**Solar floodlight for yards and sheds**

**Who needs it and why**
- Householders and smallholders who want light where there is no mains.
- It charges by day, lights itself at dusk and goes out at dawn.

**Light and running time**
- At least 500 lm from the light source at full brightness.
- A wide, even flood of about 60 to 100 degrees.
- Ten hours of light from a full charge: full brightness for the first hour, then it may dim, but not below a quarter.
- A ten-hour night is put back by five hours of full sun.

**Works with**
- Our separate solar panel: 6 V, 15 W, 2.7 A at most, 7.5 V open circuit. Its lead ends in a two-pole waterproof screw socket.
- Our infrared handset, which picks the lighting mode.
- The user can read the state of charge from the front.

**Size and mass**
- The lamp, without mounting or loose cable, fits a carton space of 240 x 215 x 75 mm, cable entry included.
- At most 1.6 kg with its mounting, for one person on a ladder.

**Mounting and aiming**
- Fixes to a wall with anchors up to M8, or to timber 40 mm thick with two screws.
- On a wall, it aims anywhere from straight out to straight down, with ordinary tools.
- Keeps its aim in gusts of 30 m/s.

**Environment and service**
- Outdoors all year in rain, sun and frost. IP66. Charging may pause when the battery is too cold or too hot.
- A repairer can change the battery with hand tools and close the lamp again.

**Volume and cost**
- 60,000 a year.
- A mass-market product: cost counts in every piece. Processes and suppliers are open.

The designer's answer:

**What the night and the wind ask for**

White LEDs need about 3 V, so one lithium iron phosphate voltage, 3.2 V, drives them through resistors without a boost converter. At 1.7 A the lamp takes 3.2 x 1.7 = 5.4 W; at about 115 lm/W that is some 620 lm.

I dim in steps: one hour at 100%, one at 80%, two at 60%, then 30%. Ten hours take (1 + 0.8 + 1.2 + 6 x 0.3) x 1.7 = 8.2 Ah. One 6 Ah cell would be empty within six hours. Two in parallel give 12 Ah.

A 30 m/s gust presses about 550 Pa on a face of 0.041 m2; with a drag factor of 1.3 that is 30 N. This load sizes the tilt joint, the bracket and its screws.

**Keeping the lamp shallow**

The battery pack is 33 mm across and 147 long. Behind the LEDs it would make the lamp about 75 mm deep before any cable entry, and it would cover the surface that should shed their heat. I lay it across the bottom of the housing, in its own round trough. The control board sits over it, 8.3 mm behind the glass, where the charge indicators and infrared receiver can look out.

The LEDs could share one large reflector, but at the same wall angle it would be twice as deep: 54 mm instead of 27. With floor and fins that breaks the 75 mm limit. Four cups, two by two, each take 25 LEDs.

The face becomes 192 x 214 mm. From the clip screws' heads to the end of the cable gland the lamp is 68 mm deep.

**Getting the heat out**

About 4 W of heat leaves the LEDs. A plastic housing would shed it mainly through the patch behind the 108 x 103 mm LED board: 4 W / (0.011 m2 x 8 W/m2K) = 45 K. Aluminium spreads it over some 0.04 m2 of back, and seven fins, 104 long and 15 high, add 0.022 m2. The rise falls to about 8 K.

Zinc would cast as well, but it is 2.5 times as dense. The aluminium casting weighs roughly 0.6 kg, so zinc would break the mass limit.

The LED board is 1 mm FR4 with wide copper, on thermal paste. An aluminium core would save a few kelvin, which at 17 mA a LED does not earn its price.

**A pane that seals and still opens**

Sealant would close the lamp well but make a battery change a scraping job. I use a loose ring in a groove, under a 3 mm toughened pane held by four clips, two on each long side.

The ring is closed-cell silicone sponge, 3.2 wide and 5.5 high, squeezed to 3.4 mm, or 38%. At about 80 kPa it pushes 683 x 3.2 x 0.08 = 175 N, some 44 N a clip. Solid rubber could push four times as hard and bow the pane off the seal between the clips. A polycarbonate pane, about 30 times less stiff than glass, would bow even under sponge.

The clips bottom in pockets of the frame, so the glass position and the squeeze don't depend on how hard the screws are driven.

Warm air is the other threat. A 30 K rise in a closed lamp adds about 10 kPa; on 0.030 m2 of pane that is 300 N, which would bow the pane further off the seal between the clips. A membrane vent in the back of the housing prevents it.

**Tilt and fixing**

A single knuckle behind the lamp would compete with the fins and gland for room. A U-bracket leaves the back free and gives two friction faces. Its arms are clamped on flat pads of the housing by M6 bolts with spring washers.

With plain holes in the arms, the installer would have to hold the 1.25 kg lamp in place while starting both bolts. On a ladder that leaves no hand for the rungs, and a slip drops the lamp. So the right arm has a slot, open at its end, and its bolt is started in the housing on the ground. The left arm has a plain hole: with two open slots, the lamp could lift out when the bolts are slackened for aiming. On a wall the slot rises 15 degrees outward, about as steep as lets the frame pass the arms' ends. The bolt must climb 2.4 mm to leave, and with friction of 0.15 that takes a pull of 12.3 x tan(15° + 8.5°) = 5 N. The lamp is therefore hung face down, where its frame comes to rest against the arms. By one bolt it hangs leaning, until that bolt is finger-tight. To hold its pad flat on the arm, with its weight 83 mm away and the arm's edge 10 mm from the bolt, takes 12.3 x 83 / 10 = 102 N in the bolt, or some 0.12 N m of turning, which fingers can give. The arm itself still twists by 1020 x 115 / (79,000 x 96) = 0.015 rad, so the left side, 167 mm away, hangs some 2.6 mm low. It has to be lifted with about 6 N while the second bolt is started. Upside down the slot would let the lamp slide out, so an arrow pierced in the base shows which way is up. Under a beam the slot opens downward and carries nothing: there the lamp must be held until both bolts are in.

The slot takes a quarter of the arm's face under its washer, but not the friction, which goes with the force in the bolt.

The face's centre is 39.5 mm above the pivots. The gust gives 30 x 0.0395 = 1.2 N m and the weight up to about 0.3. With an estimated 3.3 kN in each bolt and friction of 0.15, the two pads hold 2 x 3300 x 0.15 x 0.0046 = 4.6 N m.

The pivots stand 123 mm off the wall. The lamp's lower front edge swings on a 74 mm radius, so it clears the fixing screws' heads. On a wall the lamp turns from 64 degrees above straight out to 99 degrees below, where the frame meets the arms.

With the lamp facing down, gust and weight put about 6.9 N m on the bracket's base. Each half of the 20 x 2.5 mm strip twists at 3450 / (0.307 x 20 x 2.5²) = 90 MPa between bend and washer; S355 yields in shear near 205. A 2 mm strip would see about 140 MPa. I keep 2.5 because installers lean on lamps.

Tipping over the strip's edge, 10 mm from the screws, pulls each with 345 N. The 4.8 x 38 screws go 31.8 mm into the timber; 28 mm of full thread at 10 N/mm2 holds about 1,340 N.

**Making 60,000 a year**

- **Housing:** pressure die cast A380, powder coated. The frame is hollowed by pockets to keep the metal even. M3 holes are cored for thread-rolling screws; only two M6 and two M12 holes are tapped.
- **Reflector:** injection moulded PC-ABS, metallised. All four cups open along one pull.
- **Clips:** moulded PA6-GF30, with draft and cored feet.
- **Seal:** compression moulded, parted on its flanks to keep flash off the sealing faces.
- **Bracket:** S355 strip, pierced and bent in a progressive die, then powder coated. The slots end 8 mm from the bends.
- **Battery straps and pads:** blanked galvanised strip and die-cut foam.
- **Boards:** etched FR4, machine placed.

The pane with its black mask, battery pack, gland, vent, lead coupling and fasteners are bought. One M3 x 8 screw serves all 20 places in the lamp.

**Order of assembly**

1. Gland and vent go into the housing, and the lead through the gland.
2. The LED board drops over two cast pins, one off centre so that it fits one way only, and is screwed down.
3. End pads, battery and padded straps follow.
4. The panel and LED wires are soldered to the dead control board, which is screwed over the pack. The battery is plugged in last.
5. Reflector, seal, pane and clips close the lamp.
6. On the ground, the right pivot bolt is started in the lamp with its washers.
7. The bracket is screwed to the wall or timber, on any upright face with its arrow up. The lamp is hung face down in the slot, or held if it goes under a beam, and its bolt is turned finger-tight. The left side is lifted until the holes meet, the left bolt is put in with its washers, the lamp is aimed and both bolts are tightened. Then the coupling is joined.

**Check against the brief**

- **500 lm:** about 620 lm estimated; to be tested. Full brightness needs 3.2 V at the cell, the price of having no boost converter.
- **Beam:** the cups cut direct light from each field's centre at 48 degrees to each side and 41 up and down; spread and evenness are to be tested.
- **Ten hours:** met by calculation, 8.2 of 12 Ah; in frost, to be tested. A pack aged to 80% still covers it. The lowest step is 30%.
- **Recharge:** 8.2 / 2.7 = 3 h at full current, about 3.5 with the taper; to be tested.
- **Panel, handset, charge display:** provided for by the coupling, receiver and five indicators; function to be tested.
- **Dusk and dawn:** not shown. No light sensor is in the model, so the control board must tell them by the panel's voltage.
- **Size:** met, 214 x 192 x 68 mm in a space of 240 x 215 x 75.
- **Mass:** met by calculation, 1.45 kg against 1.6. On a wall the slot carries the lamp while its second bolt is put in, but the left side must be lifted some 2.6 mm to start that bolt; hanging the lamp and starting the bolt with one hand are to be tried. Under a beam the lamp must be held, which leaves no hand for the ladder. That stays open: the bracket needs a catch that carries the lamp there too, or the buyer must rule that mounting out.
- **Fixing:** met in timber, of whose 40 mm the screws need 31.8. The 9 mm slots take M8 anchors, but near their inner ends the slotted strip has to carry the twist. Its two 5.5 mm webs would see some 3450 / (2 x 0.25 x 5.5 x 2.5²) = 200 MPa against 205, which leaves no margin. Before release they must be worked out with their bending, and the slots shortened if they yield.
- **Aim:** met, with 9 degrees beyond straight down and a 10 mm spanner for the bolts.
- **Gusts:** met by calculation, 1.5 N m against 4.6, if the bolts are properly tightened; a third of their force is enough, should the paint settle.
- **IP66:** to be tested. The weak places are the middles of the top and bottom edges, which have no clip: an estimated 32% squeeze, and only 14% with the worst tolerances. If they leak, each edge needs a clip of its own, in a wider pocket.
- **Weather:** to be tested. Charging stops outside 0 to 45 °C at the pack, and sun on a dark housing may reach that on hot days.
- **Battery change:** met, with one cross-head driver and twelve screws; the control board must be lifted aside.
- **Cost:** not costed; every piece must be priced at 60,000 a year before release.

design.py (build123d, millimetres) builds the pieces and their assembly, and ends with product, the parts list, where each made piece names the folder of its shop programs. Its other words: bodies: what moves as one, the first standing still; joins: how the copies of a body hold; joints: a tree, each at 0 in the pose drawn; holds_by: the pair that keeps a setting, or hand, or load; stops: copies that meet at the end of a range; cables: drawn only; order: each copy with the way it comes from, and how far; show: about six seconds of the product at work; stands: false if it is held, hung or bolted down; mounted: what a wall, door or bench holds; beside: lies by the product; yearly: how many are made in a year; spec: the ratings, loads, sizes and flows of such a product.

FILE: design.py
"""Solar LED floodlight: four reflector cups behind glass in a die-cast housing, on a tilting U-bracket."""

import math

from build123d import *


# The lamp's pieces have x across, y up and z out of the front. Depths count back from the face of the rim.

# Housing
WIDTH, HEIGHT, CORNER, FRAME = 192, 214, 22, 9
RIM, LEDGE = 11.5, 4.8
POCKET_OUT, POCKET_IN, POCKET_DEPTH = 1.8, 9.6, 3  # insets from the outline
END_PITCH, END_RIB, SIDE_PITCH, SIDE_RIB = 19.5, 3, 25.6, 2.2
EJECTOR_D, EJECTOR_MARK = 4, 0.2
TUB_INSET, FLOOR, WALL = 17.5, 34, 2.5
BACK = FLOOR + WALL
DRAFT, DRAFT_IN, DRAFT_RIM, ROOT_R = 1.5, 3, 4, 0.8
FINS, FIN_PITCH, FIN, FIN_LENGTH, FIN_HEIGHT, FIN_Y = 7, 11.4, 2.4, 104, 15, 33  # they leave a spanner room at gland and vent
POST, POST_TOP, POST_SPAN = 6.4, 14, 42
PIN_D, PIN_H, PIN_LEAD, PIN_OFFSET, PIN_RIB = 2.8, 3.2, 1.2, 7, 3.6  # cast pins locate the boards and straps until they are screwed down
GLAND_AT, GLAND_BOSS, GLAND_SEAT = (-57, -31), 17, 42
VENT_AT = (-GLAND_AT[0], GLAND_AT[1])  # lets warm air out, which would lift the glass off its seal
VENT_THREAD = 10  # reaches right through its boss
PORT_WASHER, PORT_GAP = (12, 16, 1.5), 1.2  # under gland and vent, squeezed by a fifth

# Glass, seal and clips
GLASS, GLASS_FRONT, GLASS_ROOM = 3, 1, 1
MASK = 0.1  # the black enamel that is fired on the back of the pane
SEAL_INSET, GROOVE, GROOVE_FLOOR = 14.5, 3.7, 7.5
SEAL_W, SEAL_HEIGHT = 3.2, 5.5
SEAL_SQUEEZE = SEAL_HEIGHT - (GROOVE_FLOOR - GLASS_FRONT - GLASS - MASK)  # the seal is drawn free, half of this into each face
CLIP_X, CLIP_Y = 89, 2.5 * SIDE_PITCH
CLIP_W, CLIP_L, CLIP_PROUD, CLIP_SEAT = 7, 22, 2.5, 0.5  # the pocket leaves room at each end for the stub of the gate
TONGUE_W, TONGUE_REACH, HEEL = 11.5, 10, 4

# Reflector and LEDs
ARRAY_Y, CUP_PITCH = 23, (68.4, 55.4)
MOUTH, THROAT, COLLAR = (62.4, 48.6), (38, 28.4), 3
BOWL_R, BOWL_BULGE, BOWL_STEPS, BOWL_FACETS = (19.5, 35.5), 0.3, 10, 64
FLUTE_PITCH, FLUTE_R, FLUTE_RISE = 2, 1.8, 0.3
SHELL, FLANGE, FLANGE_FRONT = 1.6, (150, 112), 5
WELL_X, WELL_D, WELL_FOOT = 68.5, 7.6, 22
LED_GRID, LED_PITCH = 5, (6.5, 4.9)
LED_BOARD, LED_BOARD_R, LED_BOARD_T, LED_SCREW_Y = (108, 103), 6, 1, 47.5
LED_PINS = [(0, 28), (-8, -28)]  # one is off centre, so that the board goes in one way only
COLLAR_GAP = 0.8  # keeps the conducting mirror off the board
CUP_DEPTH = FLOOR - LED_BOARD_T - COLLAR_GAP - FLANGE_FRONT
WINDOW_WEB, WINDOW_CHAMFER = 2, 6.8

# Control board and battery
GAUGE_AT, GAUGE_PITCH, GAUGE_COUNT, GAUGE_H = (-3.5, -43), 6.7, 5, 4.8
RECEIVER_AT, RECEIVER_WINDOW = (-1.5, -60), 8
CONTROL_BOARD, CONTROL_R, CONTROL_T, CONTROL_X = (74, 50), 3, 1.6, 24
BATTERY_D, BATTERY_L, BATTERY_Y, BATTERY_DEPTH = 33, 147, -62.5, 33.8  # two sleeved 32700 cells and their protection board end to end
TROUGH_END = WIDTH / 2 - TUB_INSET - (BATTERY_DEPTH - LEDGE) * math.tan(math.radians(DRAFT_IN))
STRAP, STRAP_X, STRAP_HOLE = (16, 50, 1.5), 45, 3.4
STRAP_MIDDLE = STRAP_X + PIN_OFFSET / 2
PAD = (12, 20, 5)  # under each strap and at each end of the pack, squeezed by a third
CELL_VOLTS, LAMP_AMPS = 3.2, 1.7  # 17 mA a LED, about 620 lm
PANEL_AMPS = 2.7  # the most that the separate 6 V, 15 W panel gives
WIRE_PITCH, TERMINAL_PITCH, TERMINAL_H = 4.8, 2.5, 10
PANEL_PADS, LAMP_PADS = (-33, 17), (33, 17)  # on the control board, where their tails pass beside the pack
BATTERY_SOCKET, SOCKET_MOUTH, SOCKET_H, LED_TERMINAL = (30, -9), 5, 6, (0, -40)  # on their boards

# Bracket: z up from its base
SPAN, STRIP_W, STRIP_T, BEND_R, PIVOT_HEIGHT = 172, 20, 2.5, 2.5, 123
PIVOT_Y, PIVOT_DEPTH, PIVOT_HOLE, TILT = -39.5, 29.5, 6.6, 8
HANG = 15  # on a wall the right arm's open slot rises outward, so that the lamp hangs in it by its started bolt
HANG_WAY = (math.sin(math.radians(HANG)), math.cos(math.radians(HANG)))  # y and z; much steeper, the frame would meet the arms' ends
ARROW_X = 22
CENTRE_HOLE, SLOT_W, SLOT_L, SLOT_X, FIXING_X = 11, 9, 34, 56, 67
SLOT_WASHER, TOP_WASHER, FIXING_L = (6.4, 18, 1.6), (6.5, 13.5, 2.1), 38  # over six diameters go into the timber
FIXING_SEAT = STRIP_T + SLOT_WASHER[2] + TOP_WASHER[2]
BOARD_FACE = FIXING_L - FIXING_SEAT  # bracket, lead and coupling lie on the timber, into which the two screws go
PIVOT_WASHER, LOCK_WASHER, BOLT_L = (6.4, 12, 1.6), (6.1, 11.8, 1.3), 16  # both washers stay on the bolt, outside the arm
PIVOT_ROOM = 0.15  # for the coats of arm and pad
PIVOT_FACE = SPAN / 2 - STRIP_T - PIVOT_ROOM
PIVOT_PAD, PIVOT_BOSS, PIVOT_BOSS_L, PIVOT_SPOT = 14, 11, 17, 28

# Lead
LEAD_D, WIRE_D = 4.2, 1.5
COUPLING_AT, COUPLING_TURN, COUPLING_D, PLUG_L, NUT_L = (107, 99), 12, 17, 34, 15

CLIPS = [(sx * CLIP_X, sy * CLIP_Y) for sx in (1, -1) for sy in (1, -1)]
LED_SCREWS = [(s * CUP_PITCH[0] / 2, row * LED_SCREW_Y) for s in (1, -1) for row in (1, 0, -1)]  # each field of LEDs lies between two
BOARD_BOSSES = [(x, ARRAY_Y + y) for x, y in LED_SCREWS]
GAUGES = [(GAUGE_AT[0] + (i - GAUGE_COUNT // 2) * GAUGE_PITCH, GAUGE_AT[1]) for i in range(GAUGE_COUNT)]
PORTS = [GLAND_AT, VENT_AT]
WELLS = [(s * WELL_X, ARRAY_Y) for s in (1, -1)]
CONTROL_POSTS, STRAP_POSTS = ([(sx * x, BATTERY_Y + sy * POST_SPAN / 2) for sx in (1, -1) for sy in (1, -1)] for x in (CONTROL_X, STRAP_X))
CONTROL_PINS = [(s * (CONTROL_X + PIN_OFFSET), -POST_SPAN / 2) for s in (1, -1)]  # on the board, beside its lower screws
POST_PINS = [(x, BATTERY_Y + y) for x, y in CONTROL_PINS] + [(x + math.copysign(PIN_OFFSET, x), y) for x, y in STRAP_POSTS]

# Cored holes in which M3 screws roll their own threads: mouth, depth
PILOT = (2.85, 2.6)  # across the mouth and the end
CORED = [
    *[((x, y, -POCKET_DEPTH), FRAME - POCKET_DEPTH) for x, y in CLIPS],
    *[((x, y, -FLOOR), 7.7) for x, y in BOARD_BOSSES],
    *[((x, y, -WELL_FOOT), 7.5) for x, y in WELLS],
    *[((x, y, -POST_TOP), 7.5) for x, y in CONTROL_POSTS + STRAP_POSTS],
]

# Tapped holes: mouth, direction, thread, pitch, length of thread, drilled depth
TAPPED = [
    *[((s * PIVOT_FACE, PIVOT_Y, -PIVOT_DEPTH), (-s, 0, 0), 6, 1, 12, 14) for s in (1, -1)],
    *[((x, y, -GLAND_SEAT), (0, 0, 1), 12, 1.5, 11.5, 14) for x, y in PORTS],  # M12 x 1.5 cable gland and vent
]

INWARD = (0, 0, -1)
ON_BASE = (Align.CENTER, Align.CENTER, Align.MIN)


def front(depth):
    return Plane.XY.offset(-depth)


def rear(depth):
    """Looks toward the back, so that a taper narrows that way; its x is the lamp's -x."""
    return Plane((0, 0, -depth), x_dir=(-1, 0, 0), z_dir=(0, 0, -1))


def contour(inset, mode=Mode.ADD):
    return RectangleRounded(WIDTH - 2 * inset, HEIGHT - 2 * inset, CORNER - inset, mode=mode)


def turned(*profile):
    with BuildPart() as part:
        with BuildSketch(Plane.XZ):
            Polygon(*profile, align=None)
        revolve(axis=Axis.Z)
    return part.part


def roots(part, depth):
    """The edges round all that stands on the largest flat face at this depth."""
    flats = part.faces().filter_by(Axis.Z).filter_by_position(Axis.Z, -depth - 0.1, -depth + 0.1)
    return flats.sort_by(SortBy.AREA)[-1].inner_wires().edges()


def is_slot(pocket):
    place = round(abs(pocket.center().X) / END_PITCH)
    return place in (1, 3) and abs(pocket.center().Y) > HEIGHT / 2 - RIM


def rim_pockets(depth, slot_depth=0, clip_rib=0):
    """The ring of pockets in the frame, standing on z = 0; from behind, a rib is left under each clip screw."""
    with BuildSketch() as plan:
        contour(POCKET_OUT)
        contour(POCKET_IN, Mode.SUBTRACT)
        blends = plan.vertices()
        with GridLocations(END_PITCH, 0, 8, 1):
            Rectangle(END_RIB, HEIGHT, mode=Mode.SUBTRACT)
        with GridLocations(0, SIDE_PITCH, 1, 7):
            Rectangle(WIDTH, SIDE_RIB, mode=Mode.SUBTRACT)
        if clip_rib:
            with GridLocations(0, 2 * CLIP_Y, 1, 2):
                Rectangle(WIDTH, clip_rib, mode=Mode.SUBTRACT)
        fillet(plan.vertices() - blends, 1.2)
    pockets = []
    for face in plan.faces():
        if height := slot_depth if is_slot(face) else depth:
            with BuildPart() as pocket:
                extrude(face, height)
                draft(pocket.faces() - pocket.faces().filter_by(Axis.Z), Plane.XY, DRAFT_RIM)
                if not is_slot(face):
                    fillet(pocket.edges().group_by(Axis.Z)[-1], ROOT_R)
            pockets.append(pocket.part)
    return pockets


def trough(radius, inset):
    """A round trough under the battery, whose ends run on from the tub's side walls."""
    with BuildPart() as bed:
        with BuildSketch(rear(LEDGE)):
            contour(inset)
        extrude(amount=FLOOR + BATTERY_D, taper=DRAFT_IN)
        with Locations((0, BATTERY_Y, 0.5 - BATTERY_DEPTH)):
            Cylinder(radius, WIDTH, rotation=(0, 90, 0), mode=Mode.INTERSECT)
    return bed.part


def housing_casting():
    """The housing as it leaves the die, which parts at the back of the frame."""
    trough_r = BATTERY_D / 2 + 0.5
    pin_r, slope = PIN_D / 2, math.tan(math.radians(DRAFT_IN))
    pin = turned((0, -1), (pin_r + slope, -1), (pin_r - slope * (PIN_H - PIN_LEAD), PIN_H - PIN_LEAD), (pin_r / 2, PIN_H), (0, PIN_H))
    with BuildPart() as casting:
        with BuildSketch(front(FRAME)):
            contour(0)
        extrude(amount=FRAME, taper=DRAFT)
        fillet(casting.edges().group_by(Axis.Z)[-1], 0.6)

        # Tub, with pads for the pivots
        with BuildSketch(rear(LEDGE)):
            contour(TUB_INSET - WALL)
        extrude(amount=BACK - LEDGE, taper=DRAFT_IN)
        fillet(casting.edges().group_by(Axis.Z)[0], 4)
        fillet(roots(casting, FRAME), ROOT_R)
        with BuildSketch(rear(FRAME)), Locations((0, PIVOT_Y)), GridLocations(2 * PIVOT_FACE - 10, 0, 2, 1):
            RectangleRounded(12, PIVOT_PAD, 2)
        extrude(amount=BACK - FRAME, taper=DRAFT)

        # Battery trough, bosses for gland and vent, and cooling fins
        add(trough(trough_r + WALL, TUB_INSET - WALL))
        with BuildSketch(rear(FLOOR)), Locations(PORTS):
            Circle(GLAND_BOSS / 2 + 0.4)
        extrude(amount=GLAND_SEAT - FLOOR, taper=DRAFT_IN)
        with BuildSketch(rear(BACK)), Locations((0, FIN_Y)), GridLocations(FIN_PITCH, 0, FINS, 1):
            RectangleRounded(FIN, FIN_LENGTH, 1)
        extrude(amount=FIN_HEIGHT, taper=DRAFT)
        with BuildSketch(rear(BACK)), Locations(BOARD_BOSSES):
            Circle(POST / 2 + 0.3)
        extrude(amount=8, taper=DRAFT)
        fillet(roots(casting, BACK), ROOT_R)

        # Glass recess, seal groove and the room inside
        with BuildSketch(rear(0)):
            contour(RIM)
        extrude(amount=LEDGE, taper=DRAFT_IN, mode=Mode.SUBTRACT)
        with BuildSketch(rear(LEDGE)):
            contour(SEAL_INSET - GROOVE / 2)
            contour(SEAL_INSET + GROOVE / 2, Mode.SUBTRACT)
        groove = extrude(amount=GROOVE_FLOOR - LEDGE, taper=5, mode=Mode.PRIVATE)
        add(groove.fillet(0.6, groove.edges().group_by(Axis.Z)[0]), mode=Mode.SUBTRACT)
        with BuildSketch(rear(LEDGE)):
            contour(TUB_INSET)
        room = extrude(amount=FLOOR - LEDGE, taper=DRAFT_IN, mode=Mode.PRIVATE)
        add(room.fillet(1.5, room.edges().group_by(Axis.Z)[0]), mode=Mode.SUBTRACT)
        add(trough(trough_r, TUB_INSET), mode=Mode.SUBTRACT)

        # Posts and pivot bosses
        for places, top in ((CONTROL_POSTS + STRAP_POSTS, POST_TOP), (WELLS, WELL_FOOT)):
            with BuildSketch(front(FLOOR)), Locations(places):
                Circle(POST / 2 + (FLOOR - top) * math.tan(math.radians(DRAFT)))
            extrude(amount=FLOOR - top, taper=DRAFT)
        with BuildSketch(front(FLOOR)), Locations([(x, y - POST / 2 - 1) for x, y in CONTROL_POSTS + STRAP_POSTS if y < BATTERY_Y]):
            Rectangle(POST - 1.5, 5)  # ties the lower posts to the wall
        extrude(amount=FLOOR - POST_TOP - 1, taper=DRAFT)
        with BuildSketch(front(FLOOR + 1)), Locations((0, PIVOT_Y)), GridLocations(2 * PIVOT_FACE - PIVOT_BOSS_L - 3, 0, 2, 1):
            RectangleRounded(PIVOT_BOSS_L - 1, PIVOT_BOSS + 0.6, 2)
        extrude(amount=FLOOR + 1 - PIVOT_DEPTH + PIVOT_BOSS / 2, taper=DRAFT)
        with Locations(Plane.YZ.offset(PIVOT_FACE + 1), Plane.YZ.offset(-PIVOT_FACE - 1)), Locations((PIVOT_Y, -PIVOT_DEPTH)):
            Cylinder(PIVOT_SPOT / 2, 2, mode=Mode.SUBTRACT)

        # Locating pins: on the floor for the LED board, on ribs from the posts for control board and straps
        with BuildSketch(front(FLOOR)), Locations([(x - math.copysign(PIN_OFFSET / 2, x), y) for x, y in POST_PINS]):
            SlotCenterToCenter(PIN_OFFSET, PIN_RIB + 2 * (FLOOR - POST_TOP - 1) * math.tan(math.radians(DRAFT)))
        extrude(amount=FLOOR - POST_TOP - 1, taper=DRAFT)
        with Locations([(x, ARRAY_Y + y, -FLOOR) for x, y in LED_PINS] + [(x, y, -POST_TOP) for x, y in POST_PINS]):
            add(pin)

        # Pockets and drain slots in the frame, notches for the clips' tongues, ejector marks in the corners
        with Locations(rear(0)):
            add(rim_pockets(POCKET_DEPTH, slot_depth=FRAME), mode=Mode.SUBTRACT)
        with Locations(front(FRAME)):
            add(rim_pockets(FRAME - POCKET_DEPTH - WALL, clip_rib=POST + 1), mode=Mode.SUBTRACT)
        with BuildSketch(rear(0)), GridLocations(WIDTH - RIM - POCKET_IN, 2 * CLIP_Y, 2, 2):
            Rectangle(5, TONGUE_W + 0.8)
        extrude(amount=POCKET_DEPTH, taper=DRAFT_RIM, mode=Mode.SUBTRACT)
        corner = CORNER - (CORNER - (POCKET_OUT + POCKET_IN) / 2) * math.cos(math.radians(45))
        with BuildSketch(rear(POCKET_DEPTH)), GridLocations(WIDTH - 2 * corner, HEIGHT - 2 * corner, 2, 2):
            Circle(EJECTOR_D / 2)
        extrude(amount=EJECTOR_MARK, taper=DRAFT_RIM, mode=Mode.SUBTRACT)
        add([Pos(mouth) * turned((0, 0), (PILOT[0] / 2, 0), (PILOT[1] / 2, -depth), (0, -depth)) for mouth, depth in CORED], mode=Mode.SUBTRACT)
    return casting.part


def tapped_hole(mouth, way, thread, pitch, tapped, drilled):
    r = (thread - pitch) / 2
    return Plane(mouth, z_dir=way) * turned((0, 0), (thread / 2, 0), (thread / 2, tapped), (r, tapped), (r, drilled), (0, drilled + 0.6 * r))


def make_housing():
    with BuildPart() as housing:
        add(housing_casting())
        add([tapped_hole(*hole) for hole in TAPPED], mode=Mode.SUBTRACT)
    return housing.part


def bowl_radius(t):
    """From the top of the collar, t = 0, to the mouth, t = 1."""
    return BOWL_R[0] + (BOWL_R[1] - BOWL_R[0]) * (t + BOWL_BULGE * t * (1 - t))


def cup_body(grow=0):
    """A bowl cut by four sloping walls, on a collar: the mirror faces, or with grow their smooth outside."""
    rise = CUP_DEPTH - COLLAR  # the fluted walls run straight from collar to mouth
    rows = [(bowl_radius(i / BOWL_STEPS) + grow, COLLAR + rise * i / BOWL_STEPS) for i in range(BOWL_STEPS + 1)]
    with BuildPart() as cup:
        if grow:
            with BuildSketch(Plane.XZ):
                with BuildLine():
                    ThreePointArc(rows[0], rows[BOWL_STEPS // 2], rows[-1])
                    Polyline(rows[-1], (0, CUP_DEPTH), (0, COLLAR), rows[0])
                make_face()
            revolve(axis=Axis.Z)
        else:
            risers = [(0.7 * r0 + 0.3 * r1, 0.4 * z0 + 0.6 * z1) for (r0, z0), (r1, z1) in zip(rows, rows[1:])]
            for r, z in sorted(rows + risers):
                with BuildSketch(Plane.XY.offset(z)):
                    RegularPolygon(r, BOWL_FACETS)
            loft(ruled=True)
        for side in range(4):
            throat, mouth = THROAT[side % 2] / 2, MOUTH[side % 2] / 2
            wall = Plane((throat + grow, 0, COLLAR), x_dir=(0, -1, 0), z_dir=(mouth - throat, 0, rise))
            with BuildSketch(Plane(Rot(0, 0, 90 * side) * wall.offset(-COLLAR).location)), Locations((0, 0 if grow else FLUTE_R - FLUTE_RISE)):
                Rectangle(WIDTH, MOUTH[0], align=(Align.CENTER, Align.MIN))
                if not grow:
                    with GridLocations(FLUTE_PITCH, 0, 29, 1):
                        Circle(FLUTE_R)
        extrude(amount=2 * CUP_DEPTH, mode=Mode.SUBTRACT)
        with BuildSketch(rear(-4 * COLLAR)):
            RectangleRounded(THROAT[0] + 2 * grow + 0.3, THROAT[1] + 2 * grow + 0.3, 4 + grow)
        extrude(amount=4 * COLLAR, taper=DRAFT)
    return cup.part


def reflector_hollows():
    """The four cups and the two screw wells, open to the front."""
    cup = cup_body()
    with BuildPart() as hollows:
        with Locations((0, 0, -CUP_DEPTH)), GridLocations(*CUP_PITCH, 2, 2):
            add(cup)
        with BuildSketch(rear(0)), GridLocations(2 * WELL_X, 0, 2, 1):
            Circle(WELL_D / 2)
        extrude(amount=WELL_FOOT - FLANGE_FRONT - SHELL, taper=DRAFT)
        with Locations((0, 0, FLANGE_FRONT - WELL_FOOT)), GridLocations(2 * WELL_X, 0, 2, 1):
            Cylinder(1.7, SHELL, align=ON_BASE)
    return hollows.part


def reflector_outside():
    cup = cup_body(SHELL)
    with BuildPart() as outside:
        with BuildSketch(front(SHELL)):
            RectangleRounded(*FLANGE, 4)
        extrude(amount=SHELL, taper=DRAFT)
        with Locations((0, 0, -CUP_DEPTH)), GridLocations(*CUP_PITCH, 2, 2):
            add(cup)
        with BuildSketch(rear(0)), GridLocations(2 * WELL_X, 0, 2, 1):
            Circle(WELL_D / 2 + SHELL)
        extrude(amount=WELL_FOOT - FLANGE_FRONT, taper=DRAFT)
        fillet(roots(outside, SHELL), SHELL / 2)  # behind the flange
    return outside.part


def make_reflector():
    with BuildPart() as reflector:
        add(reflector_outside())
        add(reflector_hollows(), mode=Mode.SUBTRACT)
    return reflector.part

def make_clip():
    """Its origin is on the screw's axis, in the face of the rim; the tongue points to -x."""
    body_x = WIDTH / 2 - (POCKET_OUT + POCKET_IN) / 2 - CLIP_X
    with BuildPart() as clip:
        with BuildSketch(front(GLASS_FRONT)) as plan:
            with Locations((body_x, 0)):
                Rectangle(CLIP_W, CLIP_L)
            Rectangle(TONGUE_REACH, TONGUE_W, align=(Align.MAX, Align.CENTER))
            fillet(plan.vertices().filter_by(lambda v: v.X > -CLIP_W), 1.2)
            fillet(plan.vertices().group_by(Axis.X)[0], 4)
        extrude(amount=GLASS_FRONT + CLIP_PROUD)
        draft(clip.faces() - clip.faces().filter_by(Axis.Z), front(GLASS_FRONT), 2)
        fillet(clip.edges().group_by(Axis.Z)[-1], 0.6)
        with BuildSketch(rear(GLASS_FRONT)):  # the foot that bottoms in the pocket
            with Locations((-body_x, 0)):
                RectangleRounded(CLIP_W, CLIP_L, 1.2)
            Circle(HEEL)
        extrude(amount=POCKET_DEPTH - GLASS_FRONT, taper=2)
        chamfer(clip.edges().group_by(Axis.Z)[0], 0.6)  # clears the fillet round the pocket's floor
        with BuildSketch(front(POCKET_DEPTH)), Locations((body_x, 0)), GridLocations(0, 14, 1, 2):
            RectangleRounded(3.4, 4.6, 1)  # cored from below
        extrude(amount=3.5, taper=2, mode=Mode.SUBTRACT)
        with Locations((0, 0, CLIP_PROUD)):
            CounterBoreHole(1.6, 3.5, CLIP_PROUD - CLIP_SEAT)
    return clip.part


def make_seal():
    with BuildPart() as seal:
        with BuildSketch():
            contour(SEAL_INSET - SEAL_W / 2)
            contour(SEAL_INSET + SEAL_W / 2, Mode.SUBTRACT)
        extrude(amount=SEAL_HEIGHT)
        fillet(seal.edges().filter_by(Plane.XY), ROOT_R)
    return seal.part


def make_glass():
    with BuildPart() as glass:
        with BuildSketch():
            contour(RIM + GLASS_ROOM)
        extrude(amount=GLASS)
    return glass.part


def make_mask():
    """Hides the battery and wiring, and leaves windows for the cups, the charge gauge and the receiver."""
    with BuildPart() as mask:
        with BuildSketch():
            contour(RIM + GLASS_ROOM)
            with BuildSketch(mode=Mode.SUBTRACT) as windows:
                with Locations((0, ARRAY_Y)), GridLocations(*CUP_PITCH, 2, 2):
                    Rectangle(CUP_PITCH[0] - WINDOW_WEB, CUP_PITCH[1] - WINDOW_WEB)
                chamfer(windows.vertices(), WINDOW_CHAMFER)
            with Locations(GAUGES):
                RectangleRounded(GAUGE_PITCH - WINDOW_WEB, GAUGE_H, 0.5, mode=Mode.SUBTRACT)
            with Locations(RECEIVER_AT):
                RectangleRounded(RECEIVER_WINDOW, RECEIVER_WINDOW, 0.5, mode=Mode.SUBTRACT)
        extrude(amount=MASK)
    return mask.part


def make_led_board():
    with BuildPart() as board:
        with BuildSketch():
            RectangleRounded(*LED_BOARD, LED_BOARD_R)
            with Locations(LED_SCREWS + LED_PINS):
                Circle(1.6, mode=Mode.SUBTRACT)
        extrude(amount=LED_BOARD_T)
    return board.part

def make_control_board():
    with BuildPart() as board:
        with BuildSketch():
            RectangleRounded(*CONTROL_BOARD, CONTROL_R)
            with GridLocations(2 * CONTROL_X, POST_SPAN, 2, 2):
                Circle(1.6, mode=Mode.SUBTRACT)
            with Locations(CONTROL_PINS):
                Circle(1.6, mode=Mode.SUBTRACT)
        extrude(amount=CONTROL_T)
    return board.part


def make_battery():
    with BuildPart() as battery:
        Cylinder(BATTERY_D / 2, BATTERY_L, rotation=(0, 90, 0))
        fillet(battery.edges().filter_by(GeomType.CIRCLE), 2)
    return battery.part


def make_strap():
    with BuildPart() as strap:
        with BuildSketch():
            RectangleRounded(*STRAP[:2], 2)
            with GridLocations(PIN_OFFSET, POST_SPAN, 2, 2):  # for two screws and two pins, either way round
                Circle(STRAP_HOLE / 2, mode=Mode.SUBTRACT)
        extrude(amount=STRAP[2])
    return strap.part


def make_pad():
    with BuildPart() as pad:
        with BuildSketch():
            RectangleRounded(*PAD[:2], 1)
        extrude(amount=-PAD[2])
    return pad.part


def make_bracket():
    top = PIVOT_HEIGHT + STRIP_W / 2
    with BuildPart() as bracket:
        with BuildSketch(Plane.XZ) as section:
            Rectangle(SPAN, top, align=(Align.CENTER, Align.MIN))
            fillet(section.vertices().group_by(Axis.Y)[0], BEND_R + STRIP_T)
            with Locations((0, STRIP_T)):
                RectangleRounded(SPAN - 2 * STRIP_T, 2 * top, BEND_R, align=(Align.CENTER, Align.MIN), mode=Mode.SUBTRACT)
        extrude(amount=STRIP_W / 2, both=True)
        with BuildSketch(Plane.YZ):
            SlotOverall(2 * top, STRIP_W, rotation=90)
            with Locations((0, PIVOT_HEIGHT)):
                Circle(PIVOT_HOLE / 2, mode=Mode.SUBTRACT)
        extrude(amount=SPAN, both=True, mode=Mode.INTERSECT)
        with BuildSketch(Plane.YZ), Locations((HANG_WAY[0] * STRIP_W / 2, PIVOT_HEIGHT + HANG_WAY[1] * STRIP_W / 2)):
            SlotCenterToCenter(STRIP_W, PIVOT_HOLE, rotation=90 - HANG)  # from the pivot out through the end of the right arm only
        extrude(amount=SPAN, mode=Mode.SUBTRACT)
        with BuildSketch():
            Circle(CENTRE_HOLE / 2)
            with GridLocations(2 * SLOT_X, 0, 2, 1):
                SlotOverall(SLOT_L, SLOT_W)  # for wall anchors to M8
            with Locations((ARROW_X, 0)):
                Polygon((-3, -3), (3, -3), (0, 3), align=None)  # points up on a wall
        extrude(amount=STRIP_T, mode=Mode.SUBTRACT)
    return bracket.part


def cross_recess(top, span, depth):
    for turn in (0, 90):
        with BuildSketch(rear(-top)) as arm:
            Rectangle(span, 0.27 * span, rotation=turn)
        extrude(arm.sketch, depth, taper=8, mode=Mode.SUBTRACT)


def make_pan_screw(d, length, head_d, head_h, point=0.1):
    with BuildPart() as screw:
        Cylinder(head_d / 2, head_h, align=ON_BASE)
        fillet(screw.edges().group_by(Axis.Z)[-1], 0.55 * head_h)
        add(turned((0, 0), (d / 2, 0), (d / 2, point * d - length), (max(0.5 - point, 0.1) * d, -length), (0, -length)))
        cross_recess(head_h, 0.52 * head_d, 0.6 * head_h)
    return screw.part


def make_pivot_bolt():
    with BuildPart() as bolt:
        with BuildSketch():
            RegularPolygon(5, 6, major_radius=False)
        extrude(amount=4)
        add(turned((0, 0), (5, 0), (6, 0.6), (6, 3.4), (5, 4), (4.2, 4), (3.9, 3.5), (0, 3.5)), mode=Mode.INTERSECT)
        add(turned((0, 0), (3, 0), (3, 0.6 - BOLT_L), (2.4, -BOLT_L), (0, -BOLT_L)))
        cross_recess(3.5, 5.5, 2.5)
    return bolt.part


def make_washer(bore, outside, thickness, slit=0):
    """With a slit it is a spring washer, pressed flat."""
    with BuildPart() as washer:
        with BuildSketch():
            Circle(outside / 2)
            Circle(bore / 2, mode=Mode.SUBTRACT)
            if slit:
                Rectangle(outside, slit, rotation=30, align=(Align.MIN, Align.CENTER), mode=Mode.SUBTRACT)
        extrude(amount=thickness)
    return washer.part


def make_gland():
    with BuildPart() as gland:
        with BuildSketch():
            RegularPolygon(7.5, 6, major_radius=False)
        extrude(amount=3.5)
        add(turned((0, -8), (6, -8), (6, 5.5), (8.4, 5.5), (8.4, 16), (6, 22), (0, 22)))
        Hole(LEAD_D / 2)
    return gland.part


def make_vent():
    with BuildPart() as vent:
        with BuildSketch():
            RegularPolygon(8, 6, major_radius=False)
        extrude(amount=4)
        add(turned((0, -VENT_THREAD), (6, -VENT_THREAD), (6, 4), (7.5, 4), (7.5, 6), (0, 6)))
    return vent.part


def make_coupling():
    """Plug and socket as they are joined: the plug's flange below z = 0, the ribbed screw cap above, a grooved sleeve at each end."""
    r, neck = COUPLING_D / 2, COUPLING_D / 2 - 1.7
    with BuildPart() as coupling:
        add(turned((0, -PLUG_L), (5.5, -PLUG_L), (neck, -4), (r, -4), (r, -1.5), (neck, -1.5), (neck, 0), (r, 0), (r, NUT_L),
                   (neck, NUT_L), (5.5, NUT_L + PLUG_L), (0, NUT_L + PLUG_L)))
        with Locations((0, 0, 3)), PolarLocations(r, 18, start_angle=10):
            Cylinder(0.9, NUT_L, align=ON_BASE, mode=Mode.SUBTRACT)
        with Locations([(0, 0, z) for i in (3, 6, 9) for z in (i - PLUG_L, NUT_L + PLUG_L - i - 1.2)]):
            add(make_washer(9, COUPLING_D, 1.2), mode=Mode.SUBTRACT)
        with BuildSketch(Plane.ZY), Locations((-19, 0)):  # the raised arrow that shows where the key lies
            Polygon((0, -1), (5, -1), (5, -2), (9, 0), (5, 2), (5, 1), (0, 1), align=None)
        extrude(amount=neck)
    return coupling.part


STAND = Pos(0, 0, BOARD_FACE)
PIVOT = STAND * Pos(0, 0, PIVOT_HEIGHT)
LAMP = PIVOT * Rot(90 - TILT, 0, 0) * Pos(0, -PIVOT_Y, PIVOT_DEPTH)
COUPLING = STAND * Pos(*COUPLING_AT, COUPLING_D / 2) * Rot(0, 0, COUPLING_TURN) * Rot(-90, 0, 0)
SIDES = [PIVOT * Rot(0, s * 90, 0) for s in (1, -1)]


def on_lamp(x, y, depth):
    return LAMP * Pos(x, y, -depth)


if __name__ == "__main__":
    clip, strap, pad = make_clip(), make_strap(), make_pad()
    screw, fixing_screw, bolt = make_pan_screw(3, 8, 5.6, 2.4), make_pan_screw(4.8, FIXING_L, 9.1, 4, 0.8), make_pivot_bolt()
    port_washer, pivot_washer, slot_washer = make_washer(*PORT_WASHER), make_washer(*PIVOT_WASHER), make_washer(*SLOT_WASHER)
    lock_washer, top_washer = make_washer(*LOCK_WASHER, 0.4), make_washer(*TOP_WASHER, 0.4)
    pad_places = [on_lamp(s * STRAP_MIDDLE, BATTERY_Y, POST_TOP) for s in (1, -1)]
    pad_places += [on_lamp(s * TROUGH_END, BATTERY_Y, BATTERY_DEPTH) * Rot(0, s * (90 + DRAFT_IN), 0) for s in (1, -1)]
    assembly = Compound(children=[
        STAND * make_bracket(),  # Bracket-1
        LAMP * make_housing(),  # Housing-1
        *[on_lamp(x, y, GLAND_SEAT + PORT_WASHER[2]) * port_washer for x, y in PORTS],  # Sealing washer
        on_lamp(*GLAND_AT, GLAND_SEAT + PORT_GAP) * Rot(180, 0, 0) * make_gland(),  # Gland-1
        on_lamp(*VENT_AT, GLAND_SEAT + PORT_GAP) * Rot(180, 0, 0) * make_vent(),  # Vent-1
        on_lamp(0, ARRAY_Y, FLOOR) * make_led_board(),  # LED board-1
        *[on_lamp(x, y, FLOOR - LED_BOARD_T) * screw for x, y in BOARD_BOSSES],  # LED board screw
        on_lamp(0, BATTERY_Y, BATTERY_DEPTH) * make_battery(),  # Battery-1
        *[place * pad for place in pad_places],  # Battery pad
        *[on_lamp(x, BATTERY_Y, POST_TOP) * strap for x in (STRAP_MIDDLE, -STRAP_MIDDLE)],  # Battery strap
        *[on_lamp(x, y, POST_TOP - STRAP[2]) * screw for x, y in STRAP_POSTS],  # Strap screw
        on_lamp(0, BATTERY_Y, POST_TOP) * make_control_board(),  # Control board-1
        *[on_lamp(x, y, POST_TOP - CONTROL_T) * screw for x, y in CONTROL_POSTS],  # Control board screw
        on_lamp(0, ARRAY_Y, FLANGE_FRONT) * make_reflector(),  # Reflector-1
        *[on_lamp(x, y, WELL_FOOT - SHELL) * screw for x, y in WELLS],  # Reflector screw
        on_lamp(0, 0, GROOVE_FLOOR + SEAL_SQUEEZE / 2) * make_seal(),  # Seal-1
        on_lamp(0, 0, GLASS_FRONT + GLASS + MASK) * make_mask(),  # Mask-1
        on_lamp(0, 0, GLASS_FRONT + GLASS) * make_glass(),  # Glass-1
        *[on_lamp(x, y, 0) * Rot(0, 0, 180 * (x < 0)) * clip for x, y in CLIPS],  # Clip
        *[on_lamp(x, y, -CLIP_SEAT) * screw for x, y in CLIPS],  # Clip screw
        *[side * Pos(0, 0, SPAN / 2) * pivot_washer for side in SIDES],  # Pivot washer
        *[side * Pos(0, 0, SPAN / 2 + PIVOT_WASHER[2]) * lock_washer for side in SIDES],  # Lock washer
        *[side * Pos(0, 0, SPAN / 2 + PIVOT_WASHER[2] + LOCK_WASHER[2]) * bolt for side in SIDES],  # Pivot bolt
        *[STAND * Pos(x, 0, STRIP_T) * slot_washer for x in (FIXING_X, -FIXING_X)],  # Slot washer
        *[STAND * Pos(x, 0, STRIP_T + SLOT_WASHER[2]) * top_washer for x in (FIXING_X, -FIXING_X)],  # Top washer
        *[STAND * Pos(x, 0, FIXING_SEAT) * fixing_screw for x in (FIXING_X, -FIXING_X)],  # Fixing screw
        COUPLING * make_coupling(),  # Coupling-1
    ])


def copies(piece, count):
    return [f"{piece}-{i + 1}" for i in range(count)]


def spot(x, y, depth):
    return list(on_lamp(x, y, depth).position)


def way(x, y, z):
    return list(Vector(x, y, z).rotate(Axis.X, 90 - TILT))


def lamp_point(x, y, depth, heading):
    return ["lamp", spot(x, y, depth), way(*heading)]


def coupling_end(along):
    return ["stand", list((COUPLING * Pos(0, 0, along)).position), list(Plane(COUPLING).z_dir)]


def lead_point(x, y, heading, height=LEAD_D / 2):
    return ["stand", [x, y, BOARD_FACE + height], heading]


def control_pad(pads, place):
    """The two pads of a pair lie one above the other."""
    return lamp_point(pads[0], BATTERY_Y + pads[1] + place * WIRE_PITCH, POST_TOP - CONTROL_T, INWARD)


def wire(colour, *through, d=WIRE_D):
    return {"d": d, "finish": f"{colour} plastic", "through": through}


def soldered_wires(pole, colour):
    """One pole's wires to the control board: from the lead and from the LED board."""
    side = (pole - 0.5) * WIRE_D
    return [
        wire(colour, lamp_point(GLAND_AT[0], GLAND_AT[1] + side, FLOOR, (0, 0, 1)), lamp_point(GLAND_AT[0] + 1, -34 + side, 12, (0.4, -0.6, 1)),
             lamp_point(-STRAP_X + 4, -45 + 3 * side, 7.5, (1, 0, 0)), control_pad(PANEL_PADS, pole)),
        wire(colour, lamp_point((0.5 - pole) * TERMINAL_PITCH, ARRAY_Y + LED_TERMINAL[1], FLOOR - LED_BOARD_T - TERMINAL_H, (0, 0, 1)),
             lamp_point(6, -30 - side, 19, (1, -0.6, 0)), lamp_point(33 + side, -34.5, 14, (0.3, -0.4, 1)), lamp_point(35 + 2 * side, -39, 8, (0, -1, 0)),
             control_pad(LAMP_PADS, pole)),
    ]


def battery_wire(pin, colour, d=WIRE_D):
    """The pack's own leads end in a plug, which lies in the board's socket and is not drawn"""
    y, depth = BATTERY_Y + BATTERY_SOCKET[1] + pin * TERMINAL_PITCH, POST_TOP - CONTROL_T - SOCKET_H / 2
    return wire(colour, lamp_point(BATTERY_L / 2 - 6, BATTERY_Y + pin * WIRE_D, BATTERY_DEPTH - BATTERY_D / 2, (0, 0, 1)),
                lamp_point(STRAP_X + 6, y, depth, (-1, 0, 0)), lamp_point(BATTERY_SOCKET[0] + SOCKET_MOUTH, y, depth, (-1, 0, 0)), d=d)


def put(names, side=(0, 0, 1), travel=60):
    return {"put": names, "from": way(*side), "travel": travel}


STAINLESS = {"material": "stainless steel 304", "finish": "stainless steel"}
SPRINGY = {"material": "stainless spring steel 301", "finish": "stainless steel"}
PANE = "toughened glass 167 x 189 x 3, edges ground, with its black mask printed and fired on"
SCREW = {"bought": "thread-rolling pan head screw with cross recess DIN 7500 C, M3 x 8", **STAINLESS,
         "threads": [{"male": True, "d": 3, "pitch": -0.5, "from": [0, 0, 0], "to": [0, 0, -8]}]}
LAMP_PIECES = {"Housing": 1, "Sealing washer": 2, "Gland": 1, "Vent": 1, "LED board": 1, "LED board screw": 6, "Battery": 1, "Battery pad": 4,
               "Battery strap": 2, "Strap screw": 4, "Control board": 1, "Control board screw": 4, "Reflector": 1, "Reflector screw": 2, "Seal": 1,
               "Mask": 1, "Glass": 1, "Clip": 4, "Clip screw": 4, "Pivot washer": 2, "Lock washer": 2, "Pivot bolt": 2}
TILT_RANGE = [-17, 146]  # the frame meets the arms, and at the other end the board or wall

product = {
    "name": "Solar LED floodlight",
    "yearly": 60000,
    "pieces": {
        "Bracket": {"folder": "bracket", "material": "structural steel S355", "finish": "#4a4a4e paint"},  # S355MC, which takes tight bends
        "Housing": {"folder": "housing", "material": "aluminium A380", "finish": "#3a3a3e paint"},
        "Reflector": {"folder": "reflector", "material": "PC-ABS", "finish": "chrome"},  # the mirror is evaporated aluminium
        "Clip": {"folder": "clip", "material": "PA6-GF30", "finish": "black plastic"},
        "Seal": {"folder": "seal", "material": "foam", "finish": "black rubber"},  # closed-cell silicone sponge
        "LED board": {"folder": "led_board", "material": "FR4", "finish": "white plastic"},  # it lies on thermal paste, which is not drawn
        "Control board": {"folder": "control_board", "material": "FR4", "finish": "green plastic"},
        "Battery strap": {"folder": "strap", "material": "galvanised steel DX51D", "finish": "zinc steel"},
        "Battery pad": {"folder": "pad", "material": "foam", "finish": "black rubber"},
        "Glass": {"bought": PANE, "material": "glass", "finish": "clear", "grams": 236},
        "Mask": {"bought": PANE, "material": "glass", "finish": "#0a0a0a paint", "grams": 4},  # the pane's own enamel, drawn as a layer
        "Battery": {"bought": "LiFePO4 battery pack 3.2 V 12 Ah, two 32700 cells with protection board, 10k thermistor and three-pole JST XH plug",
                    "finish": "#1e6fd0 plastic", "grams": 295},
        "Gland": {"bought": "GLAND M12", "finish": "black plastic"},
        "Vent": {"bought": "screw-in membrane vent M12 x 1.5, IP67", "material": "PA6", "finish": "black plastic",
                 "threads": [{"male": True, "d": 12, "pitch": 1.5, "from": [0, 0, 0], "to": [0, 0, -VENT_THREAD]}]},
        "Sealing washer": {"bought": "EPDM sealing washer for M12, 12 x 16 x 1.5", "material": "rubber", "finish": "black rubber"},
        "Coupling": {"bought": "two-pole IP67 plug and socket with screw cap, 5 A, moulded on their leads", "material": "PVC", "finish": "black plastic"},
        **{name: SCREW for name in ("Clip screw", "Strap screw", "Control board screw", "Reflector screw", "LED board screw")},
        "Pivot bolt": {"bought": "indented hexagon bolt with cross recess GB/T 29.2, M6 x 16", **STAINLESS,
                       "threads": [{"male": True, "d": 6, "pitch": 1, "from": [0, 0, 0], "to": [0, 0, -BOLT_L]}]},
        "Pivot washer": {"bought": "ISO7089 M6", **STAINLESS},
        "Lock washer": {"bought": "spring washer DIN 128 A6, 6.1 x 11.8 x 1.3", **SPRINGY},
        "Slot washer": {"bought": "large washer DIN 9021, 6.4 x 18 x 1.6", **STAINLESS},
        "Top washer": {"bought": "extra-duty spring washer ASME B18.21.1 1/4 in, 6.5 x 13.5 x 2.1", **SPRINGY},
        "Fixing screw": {"bought": f"TAPPING 4.8x{FIXING_L}", **STAINLESS},
    },
    "bodies": {"stand": ["Bracket-1"], "lamp": [copy for piece, count in LAMP_PIECES.items() for copy in copies(piece, count)]},
    # The glue is the self-adhesive back of the pads
    "joins": [[f"Battery pad-{i}", on, "glue"] for i, on in enumerate(["Battery strap-1", "Battery strap-2", "Housing-1", "Housing-1"], 1)],
    "joints": [{"name": "tilt", "type": "hinge", "on": "stand", "moves": "lamp", "at": list(PIVOT.position), "axis": [-1, 0, 0], "range": TILT_RANGE,
                "holds_by": ["Housing-1", "Bracket-1"]}],  # the bolts are slackened for aiming, and then clamp each arm on its pad
    "stops": [{"joint": "tilt", "at": TILT_RANGE[0], "between": ["Housing-1", "Bracket-1"]}],
    "cables": [
        {"d": LEAD_D, "finish": "black rubber", "through": [
            lamp_point(*GLAND_AT, FLOOR, INWARD), lamp_point(*GLAND_AT, GLAND_SEAT + 25, INWARD), lead_point(-30, 62, [0.6, -0.4, -1], 75),
            lead_point(-5, 30, [0.5, -0.9, -0.6], 37), lead_point(20, -8, [0.7, -0.7, -0.5], 16), lead_point(62, -23, [1, 0, 0]),
            lead_point(98, 0, [0.7, 1, 0]), lead_point(124, 42, [0, 1, 0]), coupling_end(-PLUG_L)]},
        {"d": LEAD_D, "finish": "black rubber", "through": [  # runs on to the solar panel
            coupling_end(NUT_L + PLUG_L), lead_point(60, 200, [-1, 0.2, 0]), lead_point(-7, 232, [0, 1, 0]), lead_point(40, 285, [1, 0.4, 0])]},
        *soldered_wires(0, "red"), *soldered_wires(1, "black"), battery_wire(-1, "red"), battery_wire(0, "white", 1.2), battery_wire(1, "black"),
    ],
    # The lead goes through the gland before the battery goes in, the wires are soldered to the dead board, and the battery is plugged in last
    # The right pivot bolt is started on the ground, and the lamp hangs by it in the arm's slot while the left one is put in
    "order": [
        {"group": "lamp", "steps": [
            {"put": ["Housing-1"]}, put(copies("Sealing washer", 2), INWARD), put(["Gland-1", "Vent-1"], INWARD),
            put(["LED board-1"]), put(copies("LED board screw", 6)),
            put(["Battery pad-3", "Battery pad-4"]), put(["Battery-1"]),
            *[{"group": f"strap {i}", "steps": [{"put": [f"Battery strap-{i}"]}, put([f"Battery pad-{i}"], INWARD)]} for i in (1, 2)],
            put(["@strap 1"]), put(["@strap 2"]), put(copies("Strap screw", 4)),
            put(["Control board-1"]), put(copies("Control board screw", 4)), put(["Reflector-1"]), put(copies("Reflector screw", 2)), put(["Seal-1"]),
            put(["Glass-1", "Mask-1"]), put(copies("Clip", 4)), put(copies("Clip screw", 4)),
            {"group": "pivot 1", "steps": [{"put": ["Pivot bolt-1"]}, put(["Lock washer-1"], (-1, 0, 0)), put(["Pivot washer-1"], (-1, 0, 0))]},
            put(["@pivot 1"], (1, 0, 0))]},
        {"put": ["Bracket-1"]},
        *[{"put": copies(piece, 2), "from": [0, 0, 1], "travel": FIXING_L} for piece in ("Slot washer", "Top washer", "Fixing screw")],
        {"put": ["@lamp"], "from": [0, *HANG_WAY], "travel": 120},
        *[put([f"{piece}-2"], (-1, 0, 0)) for piece in ("Pivot washer", "Lock washer", "Pivot bolt")],
        {"put": ["Coupling-1"], "from": [0, 0, 1], "travel": 30},
    ],
    "show": [{"light": True, "seconds": 1}, {"move": {"tilt": -16}, "seconds": 1}, {"move": {"tilt": 70}, "seconds": 2}, {"move": {"tilt": 0}, "seconds": 2}],
    "stands": False,

    "mounted": ["Bracket-1", *copies("Fixing screw", 2)],  # the timber that the screws go into is not drawn
    "beside": ["Coupling-1"],  # a plug on the lamp's lead and a socket on the panel's, drawn as one piece
    "spec": {"volts": CELL_VOLTS, "watts": 5.5, "ip": 66, "run_hours": 10, "grams": 1450,
             "loads": [{"joint": "tilt", "newton_metres": 2}, {"on": "Housing-1", "newtons": 30, "way": [0, 1, 0]}]},  # a gust of 30 m/s
}
